Hello,

We are a small firm that builds research equipment to order. University labs keep asking us for a right robot hand of adult size, for finger spelling, turning pages and writing with a brush. We expect to build five a year, each for a single customer.

The labs want 20 joints. From the face it bolts on by to the middle fingertip it may measure 205 mm, and 90 mm across the four fingers. With its table foot it should weigh no more than 650 g. Everything that moves it, and its electronics, must come off with it at the wrist.

Knuckles should bend 70°, middle joints 100°, and tips from 35° backwards to 80° forwards, also while the finger is curled. Index and little finger should spread 35° apart, and the thumb should swing 100° round the palm. An open finger must close within 1 s.

Index finger and thumb must hold 0.1 kg. Fingers get jammed against tables and each other, so any tip must bear 9 N pressed on its pad without damage.

It works indoors, in dry rooms. Labs have a 6 V, 18 W bench supply with its own stop button, and a CAN bus. The foot is held to the table by two M3 screws from below, 25 mm apart.

Parts, bought items and outside work should stay under €9,000 a hand. We have CNC mills and lathes, printers and an assembly bench; suppliers nearby do casting, gear cutting, laser and sheet work, moulding, hardening, grinding, anodising and circuit boards.

Regards

---

## What pinching, spelling and jamming ask for

Two rubber pads at a friction of 0.7 hold 0.1 kg with 0.98 / (2 × 0.7) = 0.70 N. A pad that carries the weight from below needs 0.98 N. That sizes the drives.

A jam sizes the structure. On a straight finger, 9 N at the tip's end acts 99.5 mm from the knuckle: 0.90 Nm. The drives may yield, but the stops and what lies behind them must hold.

## Twenty joints inside an adult's hand

Four fingers have three bending joints each, three of them also spread, and the thumb has five joints. At a pitch of 20 mm, fingers 18.6 mm wide stand 1.4 mm apart.

| Choice | Alternative | Why it loses | Taken |
|---|---|---|---|
| Finger motors | Behind the wrist, with ropes | The hand is 184.5 mm long; 20.5 mm remain, for a 17.5 mm motor and its reducer | In the first segments |
| Finger reducer | In-line gearhead, then bevel gears | About 20 mm longer, and the bevels carry 0.54 Nm, or 67 N at a radius of 8 mm | Crown gear first, planets inside the joint |
| Knuckles | A motor each | 4 × 13 g, and about as much in reducers, takes 550 g to about 650 g | Rope from the middle joint |
| Tips | Coupled to the middle joint | Cannot bend back while the finger curls | A 6 mm motor each |
| Spread | A motor per finger | Two more motors and reducers in the palm | One motor, with a rocker and links |

This makes 14 motors: eight of 15 mm, five for the tips and one for the thumb's twist.

## One reducer for six joints

A 9,000 rpm motor closes 112° in 1 s at ratios up to 9,000 × 6 / 112 = 482. Carrying 0.98 N at the pad of a straight finger takes 0.98 × (47 + 0.7 × 92) = 109 mNm, so at least 142:1 from 1.1 mNm at 70%. I take 350:1.

An 8-tooth pinion drives an 80-tooth crown gear. Two planetary stages then share one 45-tooth internal gear, which is also the backbone of the middle segment. The thumb's root uses the same drive, and its swing the same suns and planets. These repeats, and one module of 0.3 for planetary, tip and twist gears, follow from the cost aim: few hobs and set-ups for five hands a year.

## The rope and the stop

A crossed rope of 0.54 mm runs from a fixed pulley of radius 10 mm to a drum of radius 7 mm, so the knuckle turns 0.7 times as far as the middle joint. The jam pulls 0.90 Nm / 10 mm = 90 N, against a strength of 250 N. Eccentrics set its tension.

At the middle joint the same jam gives 9 × (54.5 + 0.7 × 99.5) = 1.12 Nm. A 2.4 mm peg at a radius of 5.8 mm stops it with 193 N. Nearly all of that returns through the bush beside it, so the joint has bronze bushes; ball bearings of this size bear 33 to 50 N.

## Tips and thumb

Three spur stages give the tip 101:1. A heel and a flank of the tip frame meet the middle frame 2° beyond each end of the range.

The thumb's twist bearing must surround the flexion motor. Between the motor's case (radius 7.5 mm) and the twist wheel's teeth lie 1.31 mm, too little for a ball bearing. The outer half therefore turns on a hollow journal of 16 mm, bored 15.2 mm, in a thin lined bush. A jam bends it with 9 × 76 = 684 Nmm; over 75 mm³ that is 9 MPa. The case hangs free inside by 0.1 mm.

| Axis | Needed for 0.98 N, Nm | Rated / peak, Nm | Carried by |
|---|---|---|---|
| Finger flexion | 0.109 | 0.27 / 0.54 | Bronze bushes, rope |
| Tip | 0.017 | 0.018 / 0.035 | Two 1.5 × 4 mm bearings |
| Ring spread | 0.090 | 0.33 / 0.66 | Two 2 × 5 mm bearings |
| Thumb swing | 0.097 | 0.22 / 0.44 | Greased spigot, 3 × 7 mm bearing |
| Thumb root | 0.087 | 0.27 / 0.54 | Bronze bushes |
| Thumb twist, thumb bent | 0.046 | 0.045 / 0.09 | Lined bush |

The peak is the motor's stall torque times the ratio and an efficiency of 70 to 80%; half of that is rated.

## Materials and processes for five hands

| Pieces | Material | Process and what it asks |
|---|---|---|
| Finger and thumb housings, side walls, root blocks | 7075-T6 | Milled from few sides; round corners in pockets |
| Palm plates, wrist block, junction | 6061-T6 | Milled |
| Stand | 6061-T6 | Laser-cut, tapped in a jig |
| Palm cover | 5052-H32 | Laser-cut, three bends |
| Suns, planets, pinion shafts | 42CrMo4 | Turned and hobbed; suns and shafts hardened |
| Internal gears | 42CrMo4 | Broached right through |
| Crown gears, bushes | Phosphor bronze | Turned; crown teeth milled |
| Tip and twist wheels | Brass | Turned and hobbed |
| Rocker, links | Stainless 304 | Laser-cut, reamed |
| Tip caps | NBR, 60 Shore A | Pressed in a two-part mould |

Motors, potentiometers, ball bearings, ropes, hardened pins, the 15 mm motors' pinions and the twist bush are bought.

## Leads, assembly and service

Flat cables pass close to the crossing of the knuckle axes. Tip leads loop outside the joints. All end in plugs on one board under the back cover, so supply and CAN are the only cables that leave.

Each finger-type reducer is stacked in its housing and closed by the planet plate; then the motor is bonded in. The middle segment and tip follow, then fork, root block and rope. Wrist block and thumb go on the palm plate, then rocker, fingers, spread sector, back plate, board and cover. The board is reached by lifting the tape over the finger leads and undoing four screws. A bonded motor is changed together with the pieces that it is bonded into.

## Check against the brief

- **20 joints:** met.
- **Spelling, pages, brush:** not shown; the poses must be worked out in the model. Index and middle finger cannot cross, as the American R asks, so the buyer must name the alphabet. The 1° of lost motion below moves a straight finger's end by 2.2 mm, to be tried with a brush.
- **Length and width:** met, 184.5 of 205 mm and 78.6 of 90 mm.
- **Mass:** 550 g estimated, of 650 g allowed; to be weighed.
- **Bending:** met, 78.4° at the knuckle for 70°, 112° at the middle joint for 100°, tip −40 to 90° for −35 to 80°. Neighbours both bent past 90° at full spread would touch, so the controller takes the spread back.
- **Spread:** met, 13 + 31 = 44° for 35°.
- **Thumb swing:** met, 120° for 100°. Beyond 100° the root can no longer close fully. With the thumb twisted, a screw head also meets the swing drum near the end of closing; the controller must stop the root short of it.
- **Closing time:** 112 / 154 = 0.73 s without load; to be tested.
- **0.1 kg pinch:** squeezing takes 0.70 N of the tip's rated 1.04 N; the pads' friction is to be tested. Carrying from below takes 0.98 N, too close for an estimated efficiency: the tip drive must be measured, and geared lower if it falls short. A bent thumb loaded sideways needs 0.046 Nm of the twist's rated 0.045. That stays open; the twist needs more reduction.
- **9 N jam:** holds by calculation, to be tested. The spread pivots carry 9 × 99.5 / 18.5 = 48 N of their 50 N, a rating that the maker must confirm. With the thumb twisted, its swing stop takes 9 × 0.71 × 107 / 6 = 114 N, and the bearing beside it, good for 130 N, nearly as much. The 1.5 mm joint shaft sees up to 193 × 1.5 / 0.33 = 880 MPa, for which it is a hardened pin. How far the thin twist journal goes oval is also open, and must be worked out against the 0.1 mm round the motor.
- **6 V, 18 W:** all motors stalled would draw 3.9 A, so the controller keeps their sum under 3 A. With the board's 0.2 A that can pass 18 W, so this limit must drop to 2.8 A; to be tested.
- **CAN, table screws:** met; CAN enters at the supply's plug, and the stand has two M3 threads 25 mm apart.
- **Drives and electronics come off at the wrist:** met; all 14 motors and the board are in the hand, which four screws hold.
- **Dry rooms:** met; nothing is sealed.
- **Five a year:** met; the tip cap's mould is the only moulding tool.
- **€9,000:** not costed; quotes must be added up before release. Repeated drives, one module for most gears and bought motors serve it.

Other trade-offs: there is no seal and no brake. The planets are tempered, not hardened, so they should bear rated torque only for spells. Their plain bores leave about 1° of lost motion, by estimate.

design.py (build123d, millimetres) builds the pieces and their assembly, and ends with product, the parts list, where each made piece names the folder of its shop programs. Its other words: bodies: what moves as one, the first standing still; joins: how the copies of a body hold; joints: a tree, each at 0 in the pose drawn; stops: copies that meet at the end of a range; loops: pins that close a linkage; couples: gears, screws, belts and cables; cables: drawn only; order: each copy with the way it comes from, and how far; show: about six seconds of the product at work; stands: false if it is held, hung or bolted down; mounted: what a wall, door or bench holds; yearly: how many are made in a year; spec: the ratings, loads, sizes and flows of such a product; drives: what moves each axis; tools: tool points with their payload; tolerances: datums, sizes and fits that matter, by piece. Part 1 of 4:

FILE: design.py
"""Five-fingered pinching robot hand (right): 20 joints, 14 motors."""

from collections import defaultdict, namedtuple
from math import acos, asin, atan2, cos, degrees, dist, pi, radians, sin, tan

from build123d import *


# Hand: X along the fingers from the wrist face, Y toward the palm side, Z toward the thumb, 0 amid the index finger.
# Links: origin on their joint, X along the link, Y the way it bends, Z along the joint's axis.

# ---- Axes and pose
LEAN, WRIST_HEIGHT = 16, 38
PITCH = 20
KNUCKLES = {"index": (75, 0), "middle": (85, -PITCH), "ring": (75, -2 * PITCH), "little": (60, -3 * PITCH)}
FIRST_LENGTH, TIP_AXIS, TIP_LENGTH = 45, (30, -2), 24.5
SWING_Y, SWING_Z, ROOT_X, ROOT_OFFSET, THUMB_LENGTH = 12.5, -3, 11, 22, 42
# The thumb's root angle counts from its link, so 30 to 100 is 60 to -10 from the fingers; its flexion is taken as a finger's
FLEX_RANGE, TIP_RANGE, SWING_RANGE, ROOT_RANGE, TWIST_RANGE = (0, 112), (-40, 90), (0, 120), (30, 100), (0, 45)
# Any finger can close at full spread; neighbours that both bend past 90 degrees converge at their tips, so the controller then takes the spread back.
SPREAD = {"index": 13, "ring": 15, "little": 31}
POSE = {"index": (69, -34), "middle": (76, -20), "ring": (0, 0), "little": (0, 0), "thumb": (12, -14)}  # middle joint, tip
SWING_POSE, ROOT_POSE = 90, 56
OVERRUN, STOP_PLAY = 2, 0.3  # degrees from the end of a range to its stop; mm beside a peg in its slot

# ---- Standard parts and their holes
PIN, PIN_LENGTH, PIN_PRESS, PIN_RUN = 2, 4, 1.98, 2.03  # hardened, h6
HEAVY_PIN, HEAVY_PIN_LENGTH, HEAVY_PRESS = 3, 5, 2.97  # hardened, h6
SHAFT, SHAFT_PRESS, SHAFT_SLIP, SHAFT_RUN, SHAFT_POSITION = 1.5, 1.48, 1.53, 1.55, 0.025  # hardened, h6
# Ball bearings of clearance MC5 in N7 seats; track is where their rings meet
Bearing = namedtuple("Bearing", "name bore outside width seat shoulder track")
SMALL = Bearing("Small bearing", SHAFT, 4, 1.2, 3.99, 3.3, 2.55)  # 681X, 33 N at rest: fingertips and spread pinion
PIVOT = Bearing("Pivot bearing", PIN, 5, 1.5, 4.99, 4.3, 3.3)  # 682, 50 N: spread pivots, thumb side of the knuckles
HEAVY = Bearing("Heavy bearing", HEAVY_PIN, 7, 2, 6.99, 6.3, 4.8)  # 683, 130 N: under the rope's 90 N, and the thumb's swing
TRACK_GAP, TRACK_RIB = 0.04, 0.25
BUSH_D, BUSH_SEAT, BUSH_LENGTH, BUSH_FLANGE, BUSH_RECESS = 2.82, 2.8, 1.6, (3.3, 0.4), 3.4  # bronze, for the rope's pull on the middle joints
THREAD_PITCH = {1.6: 0.35, 2: 0.4, 3: 0.5}
CLEARANCE = {1.6: 1.8, 2: 2.2, 3: 3.4}
SUNK_HEAD, CROSS_HEAD_D = {1.6: 3.6, 2: 4.5}, 3  # countersinks for ISO 7046 and ISO 10642; the M1.6 head's rim
SET_LENGTH, PAN_LENGTH, LOCK_LENGTH = 2, 2.5, 2
MOTOR_D, MOTOR_LENGTH, MOTOR_BORE = 15, 17.5, 15.02
BOSS_D, BOSS_LENGTH, PILOT_D, MOTOR_SHAFT = 6, 1, 6.1, 0.8
TIP_MOTOR_D, TIP_MOTOR_Z = 6, (-6.2, 5.8)
TWIST_MOTOR_D, TWIST_MOTOR_X = 12, (-0.5, 15.5)
GLUE_GAP = 0.02  # the motors' pinions are too slight for a press fit of 0.02, and are bonded
RING_GRIP = 0.05  # the swing ring over its seat
GAP = 0.2  # between faces that pass each other

# ---- Gears: module, teeth, profile shift, pressure angle, outside diameter, thinning of the teeth
# All teeth, bushes and plain journals are greased at assembly (lithium, NLGI 1, with PTFE).
BACKLASH, FINE_BACKLASH = 0.02, 0.01
PINION, BASE_PINION = (0.3, 6, 0.45, 25, 2.54, BACKLASH), (0.2, 8, 0.45, 20, 2.12, FINE_BACKLASH)
SUN, PLANET, RING = (0.3, 9, 0.45, 25, 3.45, FINE_BACKLASH), (0.3, 18, -0.45, 25, 5.73, FINE_BACKLASH), (0.3, 45, -0.45, 25, 13.97, FINE_BACKLASH)
# The mates of the six-tooth pinions have long tips, which keep their contact ratio over 1 when the journals take up their play.
TIP_WHEEL, TIP_GEAR = (0.3, 22, -0.45, 25, 6.98, BACKLASH), (0.3, 45, -0.45, 25, 13.88, BACKLASH)
SPREAD_PINION, SPREAD_SECTOR = (0.5, 6, 0.45, 25, 4.24, BACKLASH), (0.5, 256, -0.45, 25, 128.64, 2 * BACKLASH)
TWIST_WHEEL, TWIST_SECTOR = (0.3, 30, -0.45, 25, 9.38, BACKLASH), (0.3, 84, -0.45, 25, 25.58, 2 * BACKLASH)
CROWN_TEETH, SWING_CROWN_TEETH, SPREAD_CROWN_TEETH = 80, 63, 75
# Face teeth, which bear on the base pinion across their width; their flanks open outward from the half angle of the cutter that generates them.
CROWN_FLANK, CROWN_FACE, CROWN_BACKLASH = 30, 0.65, 0.05
CROWN_TIPS, CROWN_WEB = 0.69, 1.5  # from the motor's axis
SHIM, SHIM_SEAT = (1.6, 2.5, 0.3), (2.55, 0.15)  # one of 0.2 to 0.4 is picked for each crown, and sets its height within 0.01
SWING_SHIFT, SPREAD_SHIFT = 1.8, 0.6  # the motors of the smaller crown gears stand this much nearer their axes
RING_TIP_D = 12.95

# ---- Base drive: motor toward -X, crown gear toward +Z
MOTOR_Z, MOTOR_FACE, PINION_X, PINION_WIDTH, PINION_WAY = 1, -12.5, -10, 1.6, 3.2
SIDE, SECTION_Y, SECTION_Z = 9, 8, (-7, 9)
BEVELS = (3, 4)  # rope side, thumb side
SEAM, BEVEL_END, BLOCK_FRONT, REBATE_X = -20.2, -11, -7.5, -11.8
STEP_X, STEP_Z = -22.2, -3.5  # a step in the seam clocks housing and fork, and bears the rope's pull
CHEEK_R, CHEEK_Z, PLANET_PLATE_Z = 9.7, (6, 7.6), (-7, -5.2)
RING_R, RING_Z, CROWN_ROOM_R, CROWN_ROOM_Z = 8.1, (-4.9, 1.4), 9.9, 1.3
PLANET_WIDTH, STAGE_Z, CARRIER_Z, CARRIER_D = 2.4, (-1, -5.1), (-2.65, -1.05), 12.4
SUN_SHANK, SUN_SEAT, SHANK_LENGTH, SPLINE_ROOT = 3.02, 3, 1.4, 2.5  # a sun's teeth run on as its shank: a knurl in the crown, a spline in the carrier
SUN_BORE, PLANET_BORE = 1.6, PIN_RUN  # a sun floats between its planets; these are reamed in tempered steel, as a hardened bore this small can't be ground
SHANK_Z, CROWN_HUB_Z, CROWN_HUB_D, CROWN_NOSE_D, CROWN_NOSE_Z, SPREAD_NOSE_Z, CROWN_BACK = 1.5, 1.6, 5, 4, 5.84, 6.4, 3.5
PLATE_SCREWS, PLATE_DOWEL = [(-9.4, 5.6), (-9.4, -5.6)], (-10.2, 0)
WINDOW_X, WINDOW_D, HOUSING_SET_X = -15.3, 6.4, -15.4
BACK_HOLE, BACK_HOLE_D, BACK_HOLE_DEPTH = (-9.9, -1.6), 3.6, 1.1  # (X, Z)
BACK_PAD, BACK_PAD_HEIGHT = [(-15.3, 4.8), (BLOCK_FRONT, 4.8), (BLOCK_FRONT, -3.7), (-11.5, -3.7), (-15.3, 0)], 0.4  # (X, Z)
FLEX_STOP = (5.8, -56, 2.4)  # radius, angle and diameter of the side plate's peg, which runs in a slot of the cheek
FLEX_STOP_END = 6.3
PLATE_RECESS = [(-7.2, 0), (-12, 12), (12, 12), (12, -12), (-4, -12)]

# ---- Middle segment
SIDE_PLATE_Z, THUMB_PLATE_Z = (7.8, SIDE), (-SIDE, -7.2)
ROPE_PLATE_Z = (-9.6, THUMB_PLATE_Z[1])  # room for two levels of rope and a flange
PLATE_R, PLATE_NOSE, PLATE_PALM = 7.5, (29, -1, 7), 6
NOSE_STEP, NOSE = 0.35, [(24.5, 7), (32.2, -1.8, 1.8), (24.5, -9), (40, -9), (40, 7)]
TIE_SCREWS, TIE_R, SPIGOT_D, SPIGOT_HOLE, SPIGOT_LENGTH = [(10.8, -5.4), (15, 3.5)], 2.4, 3.07, 3.1, 2
COUNTER_ANGLE, LAY_ANGLE, TIP_MOTOR_ANGLE, TIP_MOTOR_WALL = 170, 194, 266, 3.8  # each shaft as seen from the one before
TIP_WHEEL_WIDTH, COUNTER_WHEEL_Z, LAY_WHEEL_Z, TIP_GEAR_Z, TIP_PINION_Z, FRAME_TOP = 0.7, 6, 6.9, (4.8, 5.8), 6.1, 4.6
JOURNAL, JOURNAL_RUN, JOURNAL_HOLE, JOURNAL_LEAD, JOURNAL_LENGTH = 0.9, 0.93, 1.05, 0.1, 1.2  # hardened and ground
GEAR_BUSH, GEAR_BUSH_SEAT, GEAR_BUSH_PROUD = (1.52, 1), 1.5, 0.1  # bronze, at both ends of each tip and twist shaft
WHEEL_SEAT, LAY_END, FLOAT, SMALL_LEAD = 1.2, 8.6, 0.05, 0.15
THRUST_D, THRUST_GAP = 2.5, 0.06  # bosses on the bushes and on the bearings' inner rings
POT_R, POT_Z, POT_ROTOR_D, POT_PEG = 5.6, (-7.2, -5.2), 8, 1
POT_PEGS = [(-5.4, 4.2), (-5.4, -4.2)]  # from the tip's axis
# The thumb's wall has a rope's groove and two anchor screws, though the thumb has no rope
THUMB_GROOVE, THUMB_GROOVE_FLOOR, THUMB_GROOVE_TURN, THUMB_GROOVE_EXIT = (6.8, 1.2), -7.85, (15, -5, 1), [(16.6, -4.8), (18.1, -1.8)]  # radius and width
ANCHOR_SCREWS, ANCHOR_POCKET_D, ANCHOR_FLOOR = [(15.6, -0.4), (19.5, -0.4)], 4, -8.2

# ---- Rope, on the fingers' far side: its sizes
ROPE_D, GROOVE_WIDTH, CHANNEL, CHANNEL_FLOOR = 0.54, 0.6, 1.7, -8.95
ROPE_LEVELS = {1: -7.75, -1: -8.6}  # the strands on the palm side and on the back pass each other one above the other
PULLEY_R, IDLER_R, PLATE_PULLEY_R, IDLER_X, IDLER_Z, IDLER_BOSS_D, FLANGE = 10, 5.7, 7, -14, (-9.5, -7.15), 4.2, 0.5
ROPE_GUIDE, GUIDE_GATE, PALM_STRAND_GATE = (9.7, 2.2, 1.5), (-6, 13), (0, 12, -12, -3.7)  # the nose that turns the back strand, and the ways out of the drum's channel
# Each end's eye lies round an eccentric: its screw, the heading of the rope from it, and the far end of its pocket
TENSIONERS = {1: ((13, -3.4), 195, (8.2, -5.1, 1.3)), -1: ((17.8, 0.2), 178, (9.9, -0.2, 0.9))}
ECCENTRIC_D, THROW, TENSIONER_D, TENSIONER_NOTCH, TENSIONER_POCKET_R = 3.8, 0.4, 5.6, 1.1, 2.9
THREADING_SLOT = [(7.6, 0.4, 0.8), (9.9, -0.4, 0.8)]  # through the flange: the back strand's bare end is drawn out here, and laid round the nose
FERRULE, FERRULE_X = (3, 1.6, 1), 3.6  # as crimped

# ---- Fingertip
TIP_WIDTH, TIP_BACK, TIP_CORE_R, TIP_CORE_Z, TIP_HUB_D, TIP_HUB_TOP, TIP_HUB_FLAT = 16, -7.7, 5.8, (-4.9, TIP_GEAR_Z[0]), 6, 6.7, 2.6
TIP_RECESS, RECESS_BEVEL, CAP_X = (1, 0, 7.3), 0.8, 13
CAP_TONGUE, CAP_TONGUE_END, CAP_LEAD = (-5, 1, -4.5, 4.5, 1.5), 20.5, 0.4  # the core of the rubber cap
HEEL_ANGLE, HEEL_R, HEEL_RELIEF = -96, (6.1, 7.2), 1.6  # the tip's back stop, which lands on a nose of the middle frame
FLANK_STOP, COUNTER_WALL = (9, 57.5, 1), 1.3  # the forward stop, a lobe of the middle frame: its distance and angle from the tip, and its radius
# The cap's sections: x, pad, back, half width, corner
CAP_ROWS = [(CAP_X, 5.7, TIP_BACK, 8, 2), (17, 4.5, TIP_BACK, 7.8, 2.6), (21, 2.4, -7.6, 7, 2.8), (23.4, -0.2, -7.2, 5.6, 2.6), (TIP_LENGTH, -2.8, -6, 3.6, 1.4)]
NAIL_WIDTH, NAIL_DEPTH, NAIL_END, TIP_POCKET_X, TIP_POCKET_DEPTH = 7, 0.8, 20, (4.5, 11.8), 2.6

# ---- Knuckle
FORK_X, FORK_R, FORK_Z, FORK_WINDOW, FORK_SET_X, FORK_BACK = 11, 3.2, (5, 7), (19, 8), 19.7, -5
FORK_BEVEL, FORK_FAR_WINDOW = 1.7, (18.5, 7)
ROOT_Y, ROOT_X_SPAN, BRIDGE_Y, ROOT_ROOM_X, ROOT_WINDOW_Z, ROOT_HOLE = 7.8, (-10, 3.7), -4.3, -3.8, -2, (-5.8, -1.5, 4)
ROOT_HOLE_END = 6.2  # the side hole runs right through into the flat cable's way
LEVER_Y, LEVER_R, LEVER_BASE, TONGUE_Y = (2.5, 4), 2.8, 6, 4.7
LEVERS = {"index": (22,), "middle": (), "ring": (22, 30), "little": (15,)}
PULLEY_SCREWS, PULLEY_HOLES = [(-5.7, 4.7), (2, -6), (-2.5, -6)], (6.5, 4.4, (0, 90, 180))
# Each screw stands in a spigot of the root. The first two fit the pulley and bear the knuckle's moment; the third is free in its seat
PULLEY_SPIGOT, PULLEY_SEATS, PULLEY_SEAT_DEPTH, PULLEY_THREAD = 1, (SPIGOT_HOLE, SPIGOT_HOLE, 3.3), 1.1, 3.3
NIPPLE_D, NIPPLE_NOTCH, NIPPLE_ANGLE = 1.8, 1.9, 215  # the rope's nipple lies in a notch of the pulley's rim
FIXED_SCREW_X = -6.5

# ---- Spread: linkage and sector inside the palm
ROCKER_AT, ROCKER_ARM, ROCKER_ANGLE = (53, -PITCH), 9, 32
LINK_R, LINK_T, LINK_Y, ROCKER_Y, LINK_NOTCH = 2.7, 1.5, 4.05, 5.6, (10.9, -5.16, 3.1)
LINK_PIN, LINK_SEAT, LINK_EYE, LINK_JOURNAL, LINK_PIN_HEAD, LINK_PIN_LENGTH = 2.02, 2, 2.5, (2.46, 1.6), (3.4, 0.6), 3.1
SPREAD_STOPS, ROCKER_STOPS, ROCKER_STOP_ARM, PLATE_STUD_D, PLATE_STUD_Y = (-0.3, 15.5), (32.7, 1.2), 7.5, 3, 5.65  # the ring finger's and the rocker's angles at the stops
SPREAD_ANGLE, SPREAD_Y, SECTOR_Y, SECTOR_SPAN, SECTOR_SCREWS, PILLAR_R = 11, 1.6, (-7.6, -6.1), (-17, 2), (7.5, 13.5), 1.9
SECTOR_PILOT, SECTOR_BORE, SECTOR_DOWEL, SECTOR_WAY = 3.48, 3.5, 18, 3.4  # it centres on the ring finger's pivot, and a dowel clocks it
SECTOR_HOLES = [(26, -10, 4.5), (34, -9.2, 7), (43.5, -8.3, 9), (55, -7.6, 11)]  # radius, angle, diameter
SPREAD_TEETH_Y, SPREAD_NECK, SPREAD_SET = (-7.9, -5.9), 2.1, 3.5

# ---- Palm, as (X, Z)
PALM_Y = (8, 10)
LUG_R, LUG_RELIEF = 4.5, (-4.6, 6, 4.55, 9, 1.6)  # the relief is the room of a fork's arm, spread and fully bent
PALM_WRIST_EDGE = [(47.6, -66, 1), (26, -66, 8), (16.5, -59, 3), (16.5, -39, 1.6), (3.2, -39, 1), (3.2, -14.6, 1), (22.1, -14.6, 1),
                   (22.1, -33.5, 1.6), (39.7, -33.5, 1.6), (39.7, -11.5, 1.6), (34.2, -11.5, 1), (34.2, 5, 1)]
BACK_WRIST_EDGE = [(47.6, -66, 1), (24, -66, 14), (0, -53, 14), (0, -5, 10), (12, 5, 8)]
BACK_WINDOWS = [[(9, -20, 2), (15, -26, 2), (64.5, -26, 2), (64.5, -1, 5), (9, -1, 14)],
                [(8.5, -35, 2), (15, -30, 2), (63, -30, 2), (48.5, -47, 5), (48.5, -58.5, 2), (8.5, -58.5, 9)]]
PALM_HOLES = [(30, -49, 13), (47, -8, 7)]  # lightening holes
POSTS, POST_D, POST_THREAD = [(42, 1.8), (30, -62)], 5, 4.7
BLOCK_X, BLOCK_Z, WRIST_WALL, WRIST_WALL_TOP, BLOCK_RELIEF = 21.3, (-47, -14.4), 3, 17.5, (8, -5.7)
BLOCK_PALM_SCREWS, BLOCK_BACK_SCREWS = [(5.9, -17.2), (18.5, -17.6), (18.6, -37)], [(3.9, -17), (3, -42)]
BLOCK_DOWELS = [(5.6, -22.5), (5.6, -32.5)]
WRIST_SCREWS, WRIST_PILOT = [(y, z) for y in (-2, 14) for z in (-20, -35)], (-2, -27.5, 6)  # (Y, Z), pattern
JUNCTION_FLANGE, JUNCTION_Y, JUNCTION_POST, JUNCTION_Z, JUNCTION_END = 4, (-6, 24), 8, (-30.3, -24.7), -32.4
STAND_T, STAND_LOBE, STAND_SCREWS = 5, (-15.5, 52, 14.5), [(-29, 11.5), (-29, 20.5), (-23, 20.5)]
BENCH_Y, BENCH_PITCH, BENCH_THREAD = 28, 25, 4.5  # two M3 threads in its lower edge, for the bench
COVER_T, COVER_BEND, COVER_Y, COVER_X, COVER_Z, COVER_ULNAR_X, COVER_ULNAR_Z = 1, 1, -16.5, (21, 61.5), (-67.2, SIDE), 46.5, -64
COVER_LIP_Y, COVER_LIP, COVER_NOTCH, COVER_SLOT = 6.4, 3.4, (34.3, 3.4), (55.5, -3, 8, 3)
BOARD_Y, BOARD_T, BOARD_PAD_D, SPACER_D = -10.8, 1, 4, 3.4
BOARD_OUTLINE = [(14, 5, 1), (57, 5, 1), (57, -46, 1), (42, -46, 1), (42, -65, 1), (14, -65, 1)]
PLUGS = {"index": (57, -4), "middle": (57, -20), "ring": (57, -36), "little": (42, -55.5), "thumb": (14, -2.9), "twist": (14, -15.4),
         "root": (14, -25.4), "swing": (14, -35.4), "spread": (14, -45.4), "supply": (14, -56.5)}  # mouths on the board's edge
BOARD_SCREWS = [(25, 2), (47, 2), (25, -62), (46, -28)]
CLIP_SCREW, CLIP_D, CLIP_T, CLIP_WIDTH = (4.5, -50.5), 5.2, 0.4, 4  # the clip that holds the supply and CAN cables
LACING_Y, LACING_T, LACING_REACH = (-3, -1.5), 0.25, 3.4  # the tie that holds the thumb tip's sensor leads to the first post
SLEEVE_D, SLEEVE_BORE, SLEEVE_LENGTH = 2, 1.6, 7  # heat-shrink over the splices in the tip leads
BAND, BAND_WALL, BAND_AT, BAND_ANGLE = (5, 4.25, 0.9), 0.25, (-6, 12.4, 11), -62  # heat-shrink on the twist motor's six leads: length, their span, its height inside
TAPE_T, TAPE_WIDTH, TAPE_PATH = 0.1, 26, [(56, COVER_Y), (75.5, COVER_Y), (81, -10.5)]
CARD, CARD_AT, CARD_ANGLE = (52, 36, 0.35), (90.54, 79.13, 7), 62.6  # its middle, and its heading

# ---- Thumb
LINK_SIDE, LINK_REAR, LINK_SPIGOT, LINK_SLOT = 8.7, MOTOR_FACE - MOTOR_LENGTH, (14.56, 1.8), (8, 13)
LINK_BOSS, LUG_X, LUG_FOOT_Z, LUG_PIN_SHOULDER, SWING_STOP_R = (15.8, 1.8), (-2.1, 0.3), (-15.9, -11.2), 2.3, 6  # the swing's wrist pivot, and its stop pin in a slot
ROOT_STOP = (7, -65)  # radius and angle of the root half's stop pin, which runs in a slot of the link's cheek
SWING_SHAFT_END, SWING_COLLAR_D, SWING_COLLAR_Z = -6.9, 2.3, (-1.2, -0.93)  # the collar bears the crown's thrust, through the sun
DRUM_D, DRUM_Z, SWING_RING_D, SWING_JOURNAL, SWING_ROOM_D, SWING_ROOM_TOP = 17.2, (-6.8, 7.1), 15.8, 14.6, 15.5, 5.5
SWING_MOTOR_Z, SWING_HALF, SWING_BEVEL, SWING_REAR, FOOT_T = 4.2, 8.5, 4.5, -28, 4
SWING_SET, SWING_PIN_ANGLES = 9, (90, 210, 330)
FOOT_SCREWS, FOOT_EDGE = [(18.4, -26), (43, -16), (43, -28)], 3  # (X, Z) in the hand
ROOT_R, ROOT_HALF_Y, ROOT_WALL, ROOT_END, ROOT_TOP = 9.7, 9, 10.1, 20.4, 10
TWIST_BUSH = (16.03, 16.5, 8)  # bore as fitted, outside and length of a thin-walled PTFE-lined bush, sized by a mandrel once it is pressed in
# The outer half turns in the bush on a hollow journal of its own, the quill. The flexion motor is seated ahead of it, and its case hangs free inside
QUILL_D, QUILL_BORE, QUILL_BORE_END, QUILL_LEAD = 16, 15.2, 22.5, (0.1, 0.3)  # the lead-ins' rise and length
LEAD_WINDOW, LEAD_WINDOW_X = (4.8, 2.6), 12.3  # Z and half width of the way out behind the flexion motor
RING_FOOT, RING_SCREW_Y, RING_THREAD, TONGUE, TONGUE_END = 5.5, 4.1, 2.85, 1.6, 10.9  # half widths of the root ring's foot and tongue
RING_FOOT_STEP = 0.3  # both lie this much lower than the ring, clear of the crown's teeth over the root half's end float
LINK_RELIEFS = [(1.2, 2.2, 1), (5.7, THUMB_PLATE_Z[1], 0.6)]  # Y, Z and depth of the wall's pockets for the swing link's cheek and block
THUMB_SEAM, COLLAR_R, COLLAR_END, TWIST_TEETH_WIDTH, TWIST_SPAN = 20.5, 9.2, 25.5, 1.5, (-53, 8)
STOP_R, STOP_ANGLE, STOP_D, STOP_LENGTH, NOTCH_WIDTH = 9.3, 45, 1.8, 1.2, 2.5  # a peg in a notch of the collar keeps the twist in mesh
LOCK_X, LOCK_ANGLE, THUMB_BEVELS = 23.8, 25, (3.3, 2.8)
BULGE_X, BULGE_Y, BULGE_Z, BULGE_BEVEL, TWIST_COVER_END, TWIST_COVER_Z, TWIST_NOSE = 18.3, 8.4, -25.4, 4, 24.2, -10.3, 3
TWIST_PINION_X, TWIST_WHEEL_WIDTH, TWIST_SET_X = (20, 22.4), 1.3, 12.8
TWIST_SCREWS = [(6.4, -12.6), (-6.4, -12.6)]  # (Y, Z)
TWIST_DOWELS, TWIST_DOWEL_PROUD = [(4.4, -19.9), (-4.4, -19.9)], 1.6
TWIST_RECESS, TWIST_SIGHT_D = (3.6, 0.3), 1.8  # in the cover's face, on the countershaft and on the motor's shaft
TERMINAL = (8, 2, 6.2)  # the twist motor's terminal block: width, length, and reach from its axis


# ---- Sizes that follow from those
def polar(r, angle, about=(0, 0)):
    return about[0] + r * cos(radians(angle)), about[1] + r * sin(radians(angle))


def pitch_r(gear):
    return gear[0] * gear[1] / 2


def centres(a, b):
    return pitch_r(a) + pitch_r(b)


ORBIT = centres(SUN, PLANET)
PLANET_PINS = [polar(ORBIT, a) for a in (0, 120, 240)]
SHANK_END = SHANK_Z + SHANK_LENGTH
RING_SCREWS = [(side * RING_SCREW_Y, sum(RING_Z) / 2) for side in (1, -1)]  # (Y, Z)
TWIST_FLOOR = THUMB_LENGTH + MOTOR_FACE - MOTOR_LENGTH - GAP
QUILL_END, NOTCH_FLOOR = ROOT_END - TWIST_BUSH[2] + GAP, STOP_R - STOP_D / 2 - GAP
TWIST_COVER_FLOOR, GEAR_BUSH_DEPTH = TWIST_PINION_X[1] + FLOAT + GEAR_BUSH_PROUD, GEAR_BUSH[1] - GEAR_BUSH_PROUD
COUNTER_AT = polar(centres(PINION, TIP_GEAR), COUNTER_ANGLE, TIP_AXIS)
LAY_AT = polar(centres(PINION, TIP_WHEEL), LAY_ANGLE, COUNTER_AT)
TIP_MOTOR_AT = polar(centres(PINION, TIP_WHEEL), TIP_MOTOR_ANGLE, LAY_AT)
SPREAD_AT = polar(centres(SPREAD_PINION, SPREAD_SECTOR), 180 - SPREAD_ANGLE, KNUCKLES["ring"])
ROCKER_ENDS = [polar(way * ROCKER_ARM, ROCKER_ANGLE, ROCKER_AT) for way in (1, -1)]
LEVER_PINS = {name: [(x - arm, z) for arm in LEVERS[name]] for name, (x, z) in KNUCKLES.items()}
TIP_SPACER_Z = (SECTION_Z[0] + SMALL.width, TIP_HUB_TOP - SMALL.width)
ROPE_Z, DRUM_R = sum(ROPE_LEVELS.values()) / 2, PLATE_PULLEY_R - ROPE_D / 2
LINK_WRIST_FACE = LINK_SIDE + LINK_BOSS[1]
LUG_PIN_DEPTH = LUG_X[0] + HEAVY_PIN_LENGTH - ROOT_X + LINK_WRIST_FACE
SPACER_LENGTH = BOARD_Y - BOARD_T - COVER_Y - COVER_T
SWING_AXIS = (-ROOT_OFFSET, MOTOR_Z)  # in the swing link, as (X, Z)
SWING_PINS = [polar(ORBIT, a, SWING_AXIS) for a in SWING_PIN_ANGLES]
ROCKER_LINK = dist(LEVER_PINS["index"][0], ROCKER_ENDS[0])
SWING_X = ROOT_X + LINK_SIDE + LINK_SPIGOT[1] - PLANET_PLATE_Z[1]
TWIST_SHAFT_Z = MOTOR_Z - centres(PINION, TWIST_SECTOR)
TWIST_MOTOR_Z = TWIST_SHAFT_Z - centres(PINION, TWIST_WHEEL)
MAIN_SHAFTS, GEAR_SHAFTS, TWIST_SHAFT_AT = [(0, 0), TIP_AXIS], [COUNTER_AT, LAY_AT], [(0, TWIST_SHAFT_Z)]
# The pinion shafts along their axes: end, shoulder, start and end of the teeth, shoulder, end
SHOULDER = GEAR_BUSH_PROUD + FLOAT
COUNTERSHAFT = (FRAME_TOP + SHOULDER - JOURNAL_LENGTH, FRAME_TOP + SHOULDER, FRAME_TOP + SHOULDER, COUNTER_WHEEL_Z, SIDE_PLATE_Z[0] - SHOULDER, SIDE)
LAYSHAFT = (*COUNTERSHAFT[:2], COUNTER_WHEEL_Z - 0.1, LAY_WHEEL_Z, COUNTERSHAFT[4], LAY_END)
TWIST_SHAFT = tuple(TWIST_PINION_X[1] - x for x in (TWIST_PINION_X[1] + JOURNAL_LENGTH, TWIST_PINION_X[1], *TWIST_PINION_X[::-1], BULGE_X + SHOULDER, BULGE_X + SHOULDER - JOURNAL_LENGTH))
BENCH_SCREWS = (BENCH_Y, BENCH_Y + BENCH_PITCH * cos(radians(LEAN)))
CLIP_AT = (-PALM_Y[1] - CLIP_T - CLIP_D / 2, PLUGS["supply"][1])  # (Y, Z)
SET_WAY, THUMB_SET_WAY = Vector(0, -1, -1).normalized(), Vector(0, -1, 1).normalized()  # from a motor's axis to its set screw


# ---- Sketches
def outline(points):
    """A polygon; a third number rounds that corner."""
    corners = [Vector(p[0], p[1]) for p in points]
    runs = []
    for k, (corner, p) in enumerate(zip(corners, points)):
        a, b = (corners[k - 1] - corner).normalized(), (corners[(k + 1) % len(corners)] - corner).normalized()
        if len(p) > 2:
            half = acos(a.dot(b)) / 2
            runs.append((corner + a * (p[2] / tan(half)), corner + (a + b).normalized() * (p[2] / sin(half) - p[2]), corner + b * (p[2] / tan(half))))
        else:
            runs.append((corner,))
    return closed(runs)


def closed(runs):
    """The face inside points and three-point arcs, joined by straight lines."""
    edges = []
    for run, following in zip(runs, runs[1:] + runs[:1]):
        if len(run) == 3:
            edges.append(Edge.make_three_point_arc(*run))
        if (Vector(run[-1]) - Vector(following[0])).length > 1e-5:
            edges.append(Edge.make_line(run[-1], following[0]))
    face = Face(Wire(edges))
    return face if face.normal_at().Z > 0 else -face


def hull(*circles):
    """The band round circles (x, y, r), given anticlockwise."""
    def side(a, b):
        return degrees(atan2(b[1] - a[1], b[0] - a[0]) - acos((a[2] - b[2]) / dist(a[:2], b[:2])))

    runs = []
    for k, c in enumerate(circles):
        start = side(circles[k - 1], c)
        sweep = (side(c, circles[(k + 1) % len(circles)]) - start) % 360
        runs.append(tuple(polar(c[2], start + sweep * f, c) for f in ((0, 0.5, 1) if c[2] else (0,))))
    return closed(runs)


def disc(r, at=(0, 0)):
    return Face(Wire.make_circle(r, Plane((*at[:2], 0))))


def rect(u0, u1, v0, v1, r=0):
    return outline([(u, v, r)[:3 if r else 2] for u, v in ((u0, v0), (u1, v0), (u1, v1), (u0, v1))])


def octagon(half, low, high, low_bevel, high_bevel):
    right = [(half - low_bevel, low), (half, low + low_bevel), (half, high - high_bevel), (half - high_bevel, high)]
    return outline(list(dict.fromkeys(right + [(-u, v) for u, v in right[::-1]])))


def peg_slot(r, d, start, end, about=(0, 0)):
    """The slot whose ends stop a peg at these two angles."""
    half, spare = d / 2 + STOP_PLAY, degrees(STOP_PLAY / r)
    angles = (start + spare, (start + end) / 2, end - spare)
    ends = [(polar(half, a + turn_by, polar(r, a, about)),) for a, turn_by in ((angles[2], 90), (angles[0], -90))]
    outer, inner = [polar(r + half, a, about) for a in angles], [polar(r - half, a, about) for a in angles[::-1]]
    return closed([tuple(outer), (outer[2], *ends[0], inner[0]), tuple(inner), (inner[2], *ends[1], outer[0])])


def base_r(gear):
    return pitch_r(gear) * cos(radians(gear[3]))


def half_tooth(gear, r, backlash):
    """Half a tooth's thickness at radius r, in radians."""
    module, _, shift, pressure, *_ = gear
    angle, there = radians(pressure), acos(base_r(gear) / r)
    return (module * (pi / 2 + 2 * shift * tan(angle)) - backlash) / (2 * pitch_r(gear)) + tan(angle) - angle - tan(there) + there


def flanks(gear, numbers, backlash=None, root=None):
    """Involute teeth as runs for closed(); tooth 0 points along +X."""
    module, count, shift, _, outside, thinning = gear
    root = root or pitch_r(gear) - module * (1.25 - shift)
    low = max(base_r(gear), root)
    radii = (low, (2 * low + outside / 2) / 3, outside / 2)
    widths = [degrees(half_tooth(gear, q, thinning if backlash is None else backlash)) for q in radii]
    runs = []
    for k in numbers:
        for way in (-1, 1):
            flank = tuple(polar(q, k * 360 / count + way * w) for q, w in zip(radii, widths))
            foot = [(polar(root, k * 360 / count + way * widths[0]),)] if root < low - 0.01 else []
            runs += foot + [flank] if way < 0 else [flank[::-1]] + foot
    return runs


def teeth(gear):
    return closed(flanks(gear, range(gear[1])))


def sector_teeth(gear, span):
    return flanks(gear, range(round(span[0] * gear[1] / 360), round(span[1] * gear[1] / 360) + 1))


def spline():
    """The hole that takes a sun's shank."""
    return (closed(flanks(SUN, range(SUN[1]), 0)) & disc(SUN_SEAT / 2)) + disc(SPLINE_ROOT / 2)


def ring_flanks():
    return flanks(RING, range(RING[1]), -RING[5], RING_TIP_D / 2)


# ---- Features, for use inside a BuildPart. Sketches along "x" are (Y, Z), along "y" (X, Z), along "z" (X, Y).
WAYS = {"x": Vector(1, 0, 0), "y": Vector(0, 1, 0), "z": Vector(0, 0, 1)}


def spot(at, level, axis):
    return Vector({"x": (level, at[0], at[1]), "y": (at[0], level, at[1]), "z": (at[0], at[1], level)}[axis])


def pad(sketch, start, end, axis="z", mode=Mode.ADD):
    plane = {"x": Plane.YZ, "y": Plane.XZ, "z": Plane.XY}[axis]
    extrude(sketch.moved(Location(WAYS[axis] * start) * plane.location), amount=abs(end - start), dir=WAYS[axis] * (end - start), mode=mode)


def pocket(sketch, start, end, axis="z"):
    pad(sketch, start, end, axis, Mode.SUBTRACT)


def turned(profile, mouths=((0, 0, 0),), way=(0, 0, 1), mode=Mode.ADD):
    """Revolves (radius, depth) points about lines that run from the mouths along way."""
    shape = Solid.revolve(outline(profile).moved(Plane.XZ.location), 360, Axis.Z)
    add([shape.moved(Plane(mouth, z_dir=way).location) for mouth in mouths], mode=mode)


def hole(profile, places, mouth, floor, axis, mode=Mode.SUBTRACT):
    turned(profile, [spot(p, mouth, axis) for p in places], WAYS[axis] * (floor - mouth), mode)


def bore(places, d, mouth, floor, axis="z", lead=0):
    depth = abs(floor - mouth)
    entry = [(d / 2 + lead, 0), (d / 2, lead)] if lead else [(d / 2, 0)]
    hole([(0, 0), *entry, (d / 2, depth), (0, depth)], places, mouth, floor, axis)


def boss(places, d, foot, top, axis="z", lead=0):
    height = abs(top - foot)
    end = [(d / 2, height - lead), (d / 2 - lead, height)] if lead else [(d / 2, height)]
    hole([(0, 0), (d / 2, 0), *end, (0, height)], places, foot, top, axis, Mode.ADD)


def thread_profile(d, depth):
    """A blind thread, with its tap drill two pitches deeper."""
    core, drilled = (d - THREAD_PITCH[d]) / 2, depth + 2 * THREAD_PITCH[d]
    return [(0, 0), (d / 2, 0), (d / 2, depth), (core, depth), (core, drilled), (0, drilled + 0.6 * core)]


def tapped(places, d, mouth, floor, axis="z"):
    hole(thread_profile(d, abs(floor - mouth)), places, mouth, floor, axis)


def reamed(places, d, mouth, floor, axis="z"):
    """A blind dowel hole down to floor, with its drill deeper."""
    depth, core = abs(floor - mouth), round(d - 0.2, 1) / 2
    hole([(0, 0), (d / 2, 0), (d / 2, depth), (core, depth), (core, depth + 0.6), (0, depth + 0.6 + 0.6 * core)], places, mouth, floor, axis)


def sunk(places, d, mouth, floor, axis="z"):
    bore(places, CLEARANCE[d], mouth, floor, axis, (SUNK_HEAD[d] - CLEARANCE[d]) / 2)


def bearing_seat(size, places, mouth, through, axis="z"):
    bore(places, size.seat, mouth, mouth + (size.width if through > mouth else -size.width), axis, SMALL_LEAD)
    bore(places, size.shoulder, mouth, through, axis)


def bush_seat(mouth, through):
    bore(ORIGIN, BUSH_RECESS, mouth, mouth + (BUSH_FLANGE[1] if through > mouth else -BUSH_FLANGE[1]))
    bore(ORIGIN, BUSH_SEAT, mouth, through)


def gear_bush_seat(places, mouth, inward, axis="z"):
    bore(places, GEAR_BUSH_SEAT, mouth, mouth + inward * GEAR_BUSH_DEPTH, axis)


def cross_thread(centre, way, inner, outer):
    """An M1.6 thread from outside into a motor's bore."""
    turned([(0, inner - 0.3), (0.8, inner - 0.3), (0.8, outer + 0.5), (0, outer + 0.5)], [centre], way, Mode.SUBTRACT)


ORIGIN = [(0, 0)]


# ==== Base drive
def drive_end(half, rear, motor_rear, slot):
    """The reducer's end of a housing: cheek with the stop's slot, gear room, seat of the planet plate and the motor's bore."""
    pad(hull((0, 0, CHEEK_R), (BEVEL_END, half, 0), (BEVEL_END, -half, 0)), CHEEK_Z[0], SIDE)
    pad(rect(BEVEL_END, BLOCK_FRONT, -half, half), PLANET_PLATE_Z[1], CHEEK_Z[0])
    pocket(rear, CHEEK_Z[1], SIDE)
    pocket(rect(REBATE_X, 0, -12, 12), PLANET_PLATE_Z[1], -SIDE)
    bore(ORIGIN, 2 * RING_R + 0.6, PLANET_PLATE_Z[1], CROWN_ROOM_Z)
    bore(ORIGIN, 2 * CROWN_ROOM_R, CROWN_ROOM_Z, CHEEK_Z[0])
    bush_seat(CHEEK_Z[1], CHEEK_Z[0])
    pocket(slot, *CHEEK_Z)
    bore([(0, MOTOR_Z)], MOTOR_BORE, motor_rear, MOTOR_FACE, "x", 0.3)
    bore([(0, MOTOR_Z)], PILOT_D, MOTOR_FACE, BLOCK_FRONT, "x")
    tapped(PLATE_SCREWS, 1.6, PLANET_PLATE_Z[1], -1.4)
    bore([PLATE_DOWEL], PIN_RUN, PLANET_PLATE_Z[1], 0)


def finger_section():
    return octagon(SECTION_Y, *SECTION_Z, *BEVELS)


def plate_recess():
    """What the side plate sweeps."""
    return disc(PLATE_R + 0.4) + outline(PLATE_RECESS)


def flexion_end(motor_rear):
    """A finger's reducer end, stopped just past straight and just past fully bent."""
    r, angle, d = FLEX_STOP
    drive_end(SECTION_Y, plate_recess(), motor_rear, peg_slot(r, d, angle + FLEX_RANGE[0] - OVERRUN, angle + FLEX_RANGE[1] + OVERRUN))
    pad(outline(BACK_PAD), -SECTION_Y, -SECTION_Y - BACK_PAD_HEIGHT, "y")
    bore([BACK_HOLE], BACK_HOLE_D, -SIDE, BACK_HOLE_DEPTH - SECTION_Y, "y")


def make_drive_housing():
    with BuildPart() as part:
        pad(finger_section(), SEAM, BEVEL_END, "x")
        pad(finger_section() & rect(-SIDE, SIDE, -SIDE, STEP_Z), STEP_X, SEAM, "x")
        flexion_end(STEP_X)
        bore([(WINDOW_X, 0)], WINDOW_D, SIDE, MOTOR_Z)
        boss([(IDLER_X, 0)], IDLER_BOSS_D, SECTION_Z[0], IDLER_Z[0] + HEAVY.width)
        boss([(IDLER_X, 0)], HEAVY.bore, SECTION_Z[0], IDLER_Z[0], lead=SMALL_LEAD)
        cross_thread((HOUSING_SET_X, 0, MOTOR_Z), SET_WAY, MOTOR_D / 2, MOTOR_D / 2 + SET_LENGTH)
    return part.part


def make_joint_bush():
    """Its flange's face lies on z = 0."""
    (flange, height), run, r = BUSH_FLANGE, SHAFT_SLIP / 2, BUSH_D / 2
    with BuildPart() as part:
        turned([(run, 0), (flange / 2, 0), (flange / 2, height), (r, height), (r, BUSH_LENGTH - SMALL_LEAD), (r - SMALL_LEAD, BUSH_LENGTH), (run + SMALL_LEAD, BUSH_LENGTH),
                (run, BUSH_LENGTH - SMALL_LEAD)])
    return part.part


def make_gear_bush():
    """Its thrust face lies on z = 0."""
    with BuildPart() as part:
        boss(ORIGIN, GEAR_BUSH[0], 0, GEAR_BUSH[1], lead=JOURNAL_LEAD)
        bore(ORIGIN, JOURNAL_RUN, 0, GEAR_BUSH[1])
    return part.part


def make_planet_plate():
    with BuildPart() as part:
        pad(hull((0, 0, CHEEK_R), (REBATE_X + 1, 6.8, 1), (REBATE_X + 1, -6.8, 1)), *PLANET_PLATE_Z)
        bush_seat(*PLANET_PLATE_Z)
        bore([*PLANET_PINS, PLATE_DOWEL], PIN_PRESS, *PLANET_PLATE_Z)
        sunk(PLATE_SCREWS, 1.6, *PLANET_PLATE_Z)
    return part.part


def make_motor_pinion():
    with BuildPart() as part:
        pad(teeth(PINION), 0, PINION_WIDTH)
        bore(ORIGIN, MOTOR_SHAFT + GLUE_GAP, 0, PINION_WIDTH)
    return part.part


def crown_radii(count):
    inner = round(base_r(BASE_PINION) / cos(radians(CROWN_FLANK)) * count / BASE_PINION[1], 2)
    return inner, inner + CROWN_FACE


def crown_gap(count, r):
    """A gap at radius r is that of the rack which rolls on the pinion there: its apex's distance from the motor's axis, and its flanks' slope."""
    rolling = r * BASE_PINION[1] / count
    slope = tan(acos(base_r(BASE_PINION) / rolling))
    return rolling + (rolling * half_tooth(BASE_PINION, rolling, BASE_PINION[5]) + CROWN_BACKLASH / 2) / slope, slope


def crown_z(count, distance):
    """The level in a crown gear at this distance from its motor's axis."""
    return SWING_MOTOR_Z - distance if count == SWING_CROWN_TEETH else MOTOR_Z + distance


def crown_profile(count):
    """A crown gear as (radius, z). A finger's has its shim in the nose, where it runs on the bush; the others are pressed down on theirs."""
    (inner, rim), seat, run, floor = crown_radii(count), SUN_SEAT / 2, SHAFT_SLIP / 2, SHANK_END + (0.1 if count == CROWN_TEETH else SHIM[2])
    hub, nose, tips, web = CROWN_HUB_D / 2, CROWN_NOSE_D / 2, crown_z(count, CROWN_TIPS), crown_z(count, CROWN_WEB)
    top = {CROWN_TEETH: CROWN_NOSE_Z, SPREAD_CROWN_TEETH: SPREAD_NOSE_Z, SWING_CROWN_TEETH: SWING_ROOM_TOP - GAP}[count]
    bore_side = [(run, floor), (seat, floor), (seat, CROWN_HUB_Z + SMALL_LEAD), (seat + SMALL_LEAD, CROWN_HUB_Z)]
    if count == SWING_CROWN_TEETH:
        return bore_side + [(rim, CROWN_HUB_Z), (rim, tips), (inner, tips), (inner, web), (hub, web), (hub, top), (run, top)]
    collar = [(THRUST_D / 2, CROWN_NOSE_Z), (THRUST_D / 2, top)] * (count == SPREAD_CROWN_TEETH)  # on the bearing's inner ring
    return bore_side + [(hub, CROWN_HUB_Z), (hub, web), (inner, web), (inner, tips), (rim, tips), (rim, CROWN_BACK), (nose, CROWN_BACK), (nose, CROWN_NOSE_Z), *collar, (run, top)]


def crown_gear(count):
    (inner, rim), mouth, sections = crown_radii(count), CROWN_TIPS - 0.01, []
    for r in (inner - 0.03, rim + 0.01):
        apex, slope = crown_gap(count, r)
        vee = [(0, crown_z(count, apex)), *[(side * slope * (apex - mouth), crown_z(count, mouth)) for side in (1, -1)]]
        sections.append(Wire.make_polygon([spot(p, r, "x") for p in vee]))
    gap = Solid.make_loft(sections, ruled=True)
    with BuildPart() as part:
        turned(crown_profile(count))
        if count == CROWN_TEETH:
            bore(ORIGIN, SHIM_SEAT[0], CROWN_NOSE_Z, CROWN_NOSE_Z - SHIM_SEAT[1])
        with PolarLocations(0, count, 180):
            add(gap, mode=Mode.SUBTRACT)
    return part.part


def make_crown_gear():
    return crown_gear(CROWN_TEETH)


def make_swing_crown_gear():
    return crown_gear(SWING_CROWN_TEETH)


def make_spread_crown_gear():
    return crown_gear(SPREAD_CROWN_TEETH)


def make_sun_gear():
    with BuildPart() as part:
        pad(teeth(SUN), 0, PLANET_WIDTH)
        pad(teeth(SUN) & disc(SUN_SHANK / 2), PLANET_WIDTH, PLANET_WIDTH + SHANK_LENGTH)
        bore(ORIGIN, SUN_BORE, 0, PLANET_WIDTH + SHANK_LENGTH)
    return part.part


def make_planet_gear():
    with BuildPart() as part:
        pad(teeth(PLANET), 0, PLANET_WIDTH)
        bore(ORIGIN, PLANET_BORE, 0, PLANET_WIDTH)
    return part.part

def make_carrier():
    with BuildPart() as part:
        boss(ORIGIN, CARRIER_D, *CARRIER_Z)
        pocket(spline(), *CARRIER_Z)
        bore(ORIGIN, SPLINE_ROOT, *CARRIER_Z, lead=0.3)
        bore(PLANET_PINS, PIN_PRESS, *CARRIER_Z)
    return part.part


def tie_posts():
    return [(*p, TIE_R) for p in TIE_SCREWS]


def make_internal_gear():
    """The ring of both planetary stages; its tail is the backbone of the middle segment."""
    with BuildPart() as part:
        pad(disc(RING_R), *RING_Z)
        pad(hull((3, -TIE_R * 2 - 0.6, TIE_R), *tie_posts(), (5, -2.9, TIE_R)), *RING_Z)
        pocket(closed(ring_flanks()), *RING_Z)
        bore(TIE_SCREWS, SPIGOT_HOLE, *RING_Z)
    return part.part


# ==== Middle segment
def plate_outline():
    x, y, r = PLATE_NOSE
    waist = degrees(asin(PLATE_PALM / PLATE_R))
    return closed([tuple(polar(PLATE_R, a) for a in (waist + 12, 180, 270)), tuple(polar(r, a, (x, y)) for a in (-90, 0, 90)), ((PLATE_R - 1, PLATE_PALM),)])


def make_side_plate():
    low, top = SIDE_PLATE_Z
    with BuildPart() as part:
        pad(plate_outline(), low, top)
        pocket(outline(NOSE), top - NOSE_STEP, top)
        boss(ORIGIN, THRUST_D, low, CHEEK_Z[1] + THRUST_GAP)
        boss([TIP_AXIS], THRUST_D, low, TIP_HUB_TOP + THRUST_GAP)
        boss([polar(*FLEX_STOP[:2])], FLEX_STOP[2], low, FLEX_STOP_END, lead=SMALL_LEAD)
        bore(ORIGIN, SHAFT_SLIP, CHEEK_Z[1] + THRUST_GAP, top, lead=SMALL_LEAD)
        bore([TIP_AXIS], SHAFT_SLIP, TIP_HUB_TOP + THRUST_GAP, top, lead=SMALL_LEAD)
        gear_bush_seat(GEAR_SHAFTS, low, 1)
        bore([COUNTER_AT], JOURNAL_HOLE, low, top)
        bore([TIP_MOTOR_AT], MOTOR_SHAFT + 0.1, low, top, lead=SMALL_LEAD)
        sunk(TIE_SCREWS, 1.6, top, low)
    return part.part


def wall_plate(outer, front):
    """The second segment's far wall, with the block that carries the internal gear and seats the tip motor; front is that block's foremost circle."""
    inner, (back, palm), motor = ROPE_PLATE_Z[1], tie_posts(), (*TIP_MOTOR_AT, TIP_MOTOR_WALL)
    pad(plate_outline(), outer, inner)
    pad(hull(back, motor, front, palm) - disc(CHEEK_R + 0.3), inner, RING_Z[0])
    pad(hull(back, motor), outer, inner)
    pocket(outline(NOSE), outer, outer + NOSE_STEP)
    boss(TIE_SCREWS, SPIGOT_D, RING_Z[0], RING_Z[0] + SPIGOT_LENGTH, lead=0.3)
    boss(MAIN_SHAFTS, THRUST_D, inner, SECTION_Z[0] - THRUST_GAP)
    bore([TIP_MOTOR_AT], TIP_MOTOR_D + 0.1, RING_Z[0], TIP_MOTOR_Z[0])
    pocket(hull((TIP_MOTOR_AT[0], -12, 1.1), (*TIP_MOTOR_AT, 1.1)), RING_Z[0], inner)  # way out for the motor's leads
    bore(MAIN_SHAFTS, SHAFT_PRESS, outer, 0)
    bore(TIE_SCREWS, 1.6, outer, 0)
    bore([(TIP_AXIS[0] + x, TIP_AXIS[1] + y) for x, y in POT_PEGS], POT_PEG, outer, inner)


def make_rope_plate():
    """The rope's drum is a channel in its inner face, so that the plate itself is the drum's flange; the ends come out into the tensioners' pockets."""
    (outer, inner), room = ROPE_PLATE_Z, disc(CHEEK_R + 0.3)
    gate = outline([(0, 0), *[polar(2 * CHEEK_R, a) for a in GUIDE_GATE]]) - disc(ROPE_GUIDE[2], ROPE_GUIDE)
    with BuildPart() as part:
        wall_plate(outer, (*TENSIONERS[-1][0], TENSIONER_POCKET_R + 0.7))
        pocket(((disc(DRUM_R + CHANNEL) + gate + rect(*PALM_STRAND_GATE)) & room) - disc(DRUM_R), inner, CHANNEL_FLOOR)
        pocket(hull(*THREADING_SLOT), outer, inner)
        for at, _, end in TENSIONERS.values():
            pocket(hull(end, (*at, TENSIONER_POCKET_R)), outer, inner)
            bore([at], 1.6, inner, RING_Z[0])
    return part.part


def make_thumb_plate():
    outer, (r, width), (x, y, turn_r) = THUMB_PLATE_Z[0], THUMB_GROOVE, THUMB_GROOVE_TURN
    with BuildPart() as part:
        wall_plate(outer, (*ANCHOR_SCREWS[1], TIE_R))
        pocket(disc(r + width) - disc(r), outer, THUMB_GROOVE_FLOOR)
        pocket(hull((0, 0, r + width), (x, y, turn_r + width)) - hull((0, 0, r), THUMB_GROOVE_TURN), outer, THUMB_GROOVE_FLOOR)
        pocket(rect(0, x, -12, y - turn_r - width), outer, THUMB_GROOVE_FLOOR)
        pocket(hull(*[(*p, width / 2) for p in THUMB_GROOVE_EXIT]), outer, THUMB_GROOVE_FLOOR)
        pocket(hull(*[(*p, ANCHOR_POCKET_D / 2) for p in ANCHOR_SCREWS]), outer, ANCHOR_FLOOR)
        bore(ANCHOR_SCREWS, 1.6, outer, 0)
    return part.part


def make_tensioner():
    """An eccentric under a flange: a pin spanner in its notches pulls the rope to 15 N, and its screw locks it."""
    (outer, inner), notch = ROPE_PLATE_Z, TENSIONER_NOTCH / 2
    with BuildPart() as part:
        boss(ORIGIN, TENSIONER_D, outer, CHANNEL_FLOOR)
        for side in (1, -1):
            pocket(hull((side * TENSIONER_D / 2, 0, notch), (side * TENSIONER_D, 0, notch)), outer, CHANNEL_FLOOR)
        boss([(0, THROW)], ECCENTRIC_D, CHANNEL_FLOOR, inner)
        sunk(ORIGIN, 1.6, outer, inner)
    return part.part


def make_middle_frame():
    """Carries the tip motor and its two gear shafts between the internal gear and the side plate; its nose and its lobe stop the tip."""
    back, palm = tie_posts()
    nose = [(*polar(r, HEEL_ANGLE + TIP_RANGE[0] - OVERRUN, TIP_AXIS), 0) for r in (HEEL_R[1] + GAP, HEEL_R[0])]
    reach, angle, r = FLANK_STOP
    lobe = (*polar(reach, angle + TIP_RANGE[1] + OVERRUN, TIP_AXIS), r)
    with BuildPart() as part:
        pad(hull(back, (*TIP_MOTOR_AT, TIP_MOTOR_WALL), *nose, (*COUNTER_AT, COUNTER_WALL - GAP), palm) - disc(CHEEK_R + 0.3) - disc(HEEL_R[0], TIP_AXIS), RING_Z[1], FRAME_TOP)
        pad(hull((*COUNTER_AT, COUNTER_WALL), lobe, palm), RING_Z[1], FRAME_TOP)
        pad(hull(back, palm) - disc(CHEEK_R + 0.3) - disc(TIP_MOTOR_WALL, TIP_MOTOR_AT) - disc(TIP_WHEEL[4] / 2 + 0.3, LAY_AT), FRAME_TOP, SIDE_PLATE_Z[0])
        boss(TIE_SCREWS, SPIGOT_D, RING_Z[1], RING_Z[1] - SPIGOT_LENGTH, lead=0.3)
        bore(TIE_SCREWS, CLEARANCE[1.6], SIDE, -SIDE)
        bore([TIP_MOTOR_AT], TIP_MOTOR_D + 0.03, FRAME_TOP, RING_Z[1], lead=JOURNAL_LEAD)
        gear_bush_seat(GEAR_SHAFTS, FRAME_TOP, -1)
        bore(GEAR_SHAFTS, JOURNAL_HOLE, FRAME_TOP, RING_Z[1])
    return part.part


def pinion_shaft(foot, lower, teeth_from, wheel_z, upper, end):
    with BuildPart() as part:
        boss(ORIGIN, JOURNAL, foot, end, lead=JOURNAL_LEAD)
        boss(ORIGIN, WHEEL_SEAT + 0.02, lower, upper)
        pad(teeth(PINION), teeth_from, wheel_z)
    return part.part


def make_countershaft():
    return pinion_shaft(*COUNTERSHAFT)


def make_layshaft():
    return pinion_shaft(*LAYSHAFT)


def make_tip_wheel():
    with BuildPart() as part:
        pad(teeth(TIP_WHEEL), 0, TIP_WHEEL_WIDTH)
        bore(ORIGIN, WHEEL_SEAT, 0, TIP_WHEEL_WIDTH)
    return part.part


def make_tip_gear():
    with BuildPart() as part:
        pad(teeth(TIP_GEAR), *TIP_GEAR_Z)
        pocket(hub_section(GLUE_GAP), *TIP_GEAR_Z)
    return part.part


# ==== Fingertip
def tip_section(pad_y, back_y, half, corner):
    return rect(back_y, pad_y, -half, half, corner)


def hub_section(more=0):
    return disc(TIP_HUB_D / 2 + more) - rect(TIP_HUB_FLAT + more, 9, -9, 9)


def tip_recess(more=0):
    """What the second segment's plates sweep."""
    x, y, r = TIP_RECESS
    return disc(r + more, (x, y)) + rect(-2 * r, x + r + more, 0, 2 * r)


def make_tip_frame():
    x, y, r = TIP_RECESS
    half, (_, pad_y, _, _, corner) = TIP_WIDTH / 2, CAP_ROWS[0]
    profile = hull((0, 0, TIP_CORE_R), (3.3, TIP_BACK, 0), (CAP_X, TIP_BACK, 0), (CAP_X, pad_y, 0), (x + r - 1, pad_y - 2.8, 4))
    heel = outline([(0, 0), polar(HEEL_R[1], HEEL_ANGLE), (3.3, TIP_BACK)])
    with BuildPart() as part:
        pad(profile, -half, half)
        pad(tip_section(12, TIP_BACK, half, corner), -9, CAP_X, "x", Mode.INTERSECT)
        for side, floor in zip((-1, 1), TIP_CORE_Z):
            pocket(tip_recess(), floor, side * half)
            loft([tip_recess(more).moved(Pos(0, 0, side * (half - RECESS_BEVEL + more))) for more in (0, RECESS_BEVEL)], ruled=True, mode=Mode.SUBTRACT)
        pad(heel, *TIP_CORE_Z)
        pocket(disc(HEEL_RELIEF, polar(HEEL_RELIEF, HEEL_ANGLE - 90, polar(HEEL_R[0], HEEL_ANGLE))), *TIP_CORE_Z)
        pad(hub_section(), SECTION_Z[0], TIP_HUB_TOP)
        pad(rect(*CAP_TONGUE), CAP_X, CAP_TONGUE_END, "x")
        bore(ORIGIN, SMALL.seat, TIP_HUB_TOP, 0, lead=SMALL_LEAD)
        bore(ORIGIN, SMALL.seat, SECTION_Z[0], 0, lead=SMALL_LEAD)
        pocket(rect(*TIP_POCKET_X, -NAIL_WIDTH / 2, NAIL_WIDTH / 2, 2), TIP_BACK, TIP_BACK + TIP_POCKET_DEPTH, "y")
    return part.part


def make_bearing_spacer():
    """Lies between the outer rings of the tip's two bearings."""
    with BuildPart() as part:
        boss(ORIGIN, SMALL.seat - 0.04, *TIP_SPACER_Z)
        bore(ORIGIN, SMALL.shoulder, *TIP_SPACER_Z)
    return part.part


def cap_sections():
    return [tip_section(*row[1:]).moved(Plane.YZ.offset(row[0]).location) for row in CAP_ROWS]


def make_tip_cap():
    """Rubber of 60 Shore A, bonded on the frame's tongue."""
    with BuildPart() as part:
        loft(cap_sections())
        pocket(rect(*CAP_TONGUE), CAP_X, CAP_TONGUE_END, "x")
        chamfer(part.faces().sort_by(Axis.X)[0].inner_wires()[0].edges(), CAP_LEAD)
        pocket(hull((CAP_X - 4, 0, NAIL_WIDTH / 2), (NAIL_END - NAIL_WIDTH / 2, 0, NAIL_WIDTH / 2)), TIP_BACK - 1, TIP_BACK + NAIL_DEPTH, "y")
    return part.part


# ==== Knuckle
def make_knuckle_fork():
    seam, (inner, outer) = FIRST_LENGTH + SEAM - 0.1, FORK_Z
    with BuildPart() as part:
        pad(finger_section(), FORK_X, seam, "x")
        arm = hull((0, 0, FORK_R), (FORK_X, FORK_BACK, 0), (FORK_X, FORK_R + 1, 0))
        pad(arm, inner, outer)
        pad(arm, -inner, -outer)
        pocket(outline([(FORK_X, FORK_BEVEL - SECTION_Y), (FORK_X, -SECTION_Y), (FORK_X + FORK_BEVEL, -SECTION_Y)]), -SIDE, SIDE)
        bore(ORIGIN, PIN_PRESS, outer, 0, lead=SMALL_LEAD)
        bore(ORIGIN, HEAVY_PRESS, -outer, 0, lead=SMALL_LEAD)
        bore([(0, MOTOR_Z)], MOTOR_BORE, seam, FIRST_LENGTH + MOTOR_FACE - MOTOR_LENGTH - 0.4, "x", 0.3)
        pocket(rect(-SIDE, SIDE, -SIDE, STEP_Z + 0.03), FIRST_LENGTH + STEP_X, seam, "x")
        pocket(rect(-3.5, 3.5, -inner + 0.5, inner - 0.5, 2.6), FORK_X, seam, "x")  # way for the flat cable
        bore([(FORK_WINDOW[0], 0)], FORK_WINDOW[1], SIDE, inner)
        bore([(FORK_FAR_WINDOW[0], 0)], FORK_FAR_WINDOW[1], -SIDE, -inner)
        cross_thread((FORK_SET_X, 0, MOTOR_Z), SET_WAY, MOTOR_D / 2, MOTOR_D / 2 + SET_LENGTH)
    return part.part


def window_floor(finger):
    """The ring finger's cable passes beside the sector's pillar."""
    return PILLAR_R if finger == "ring" else ROOT_WINDOW_Z
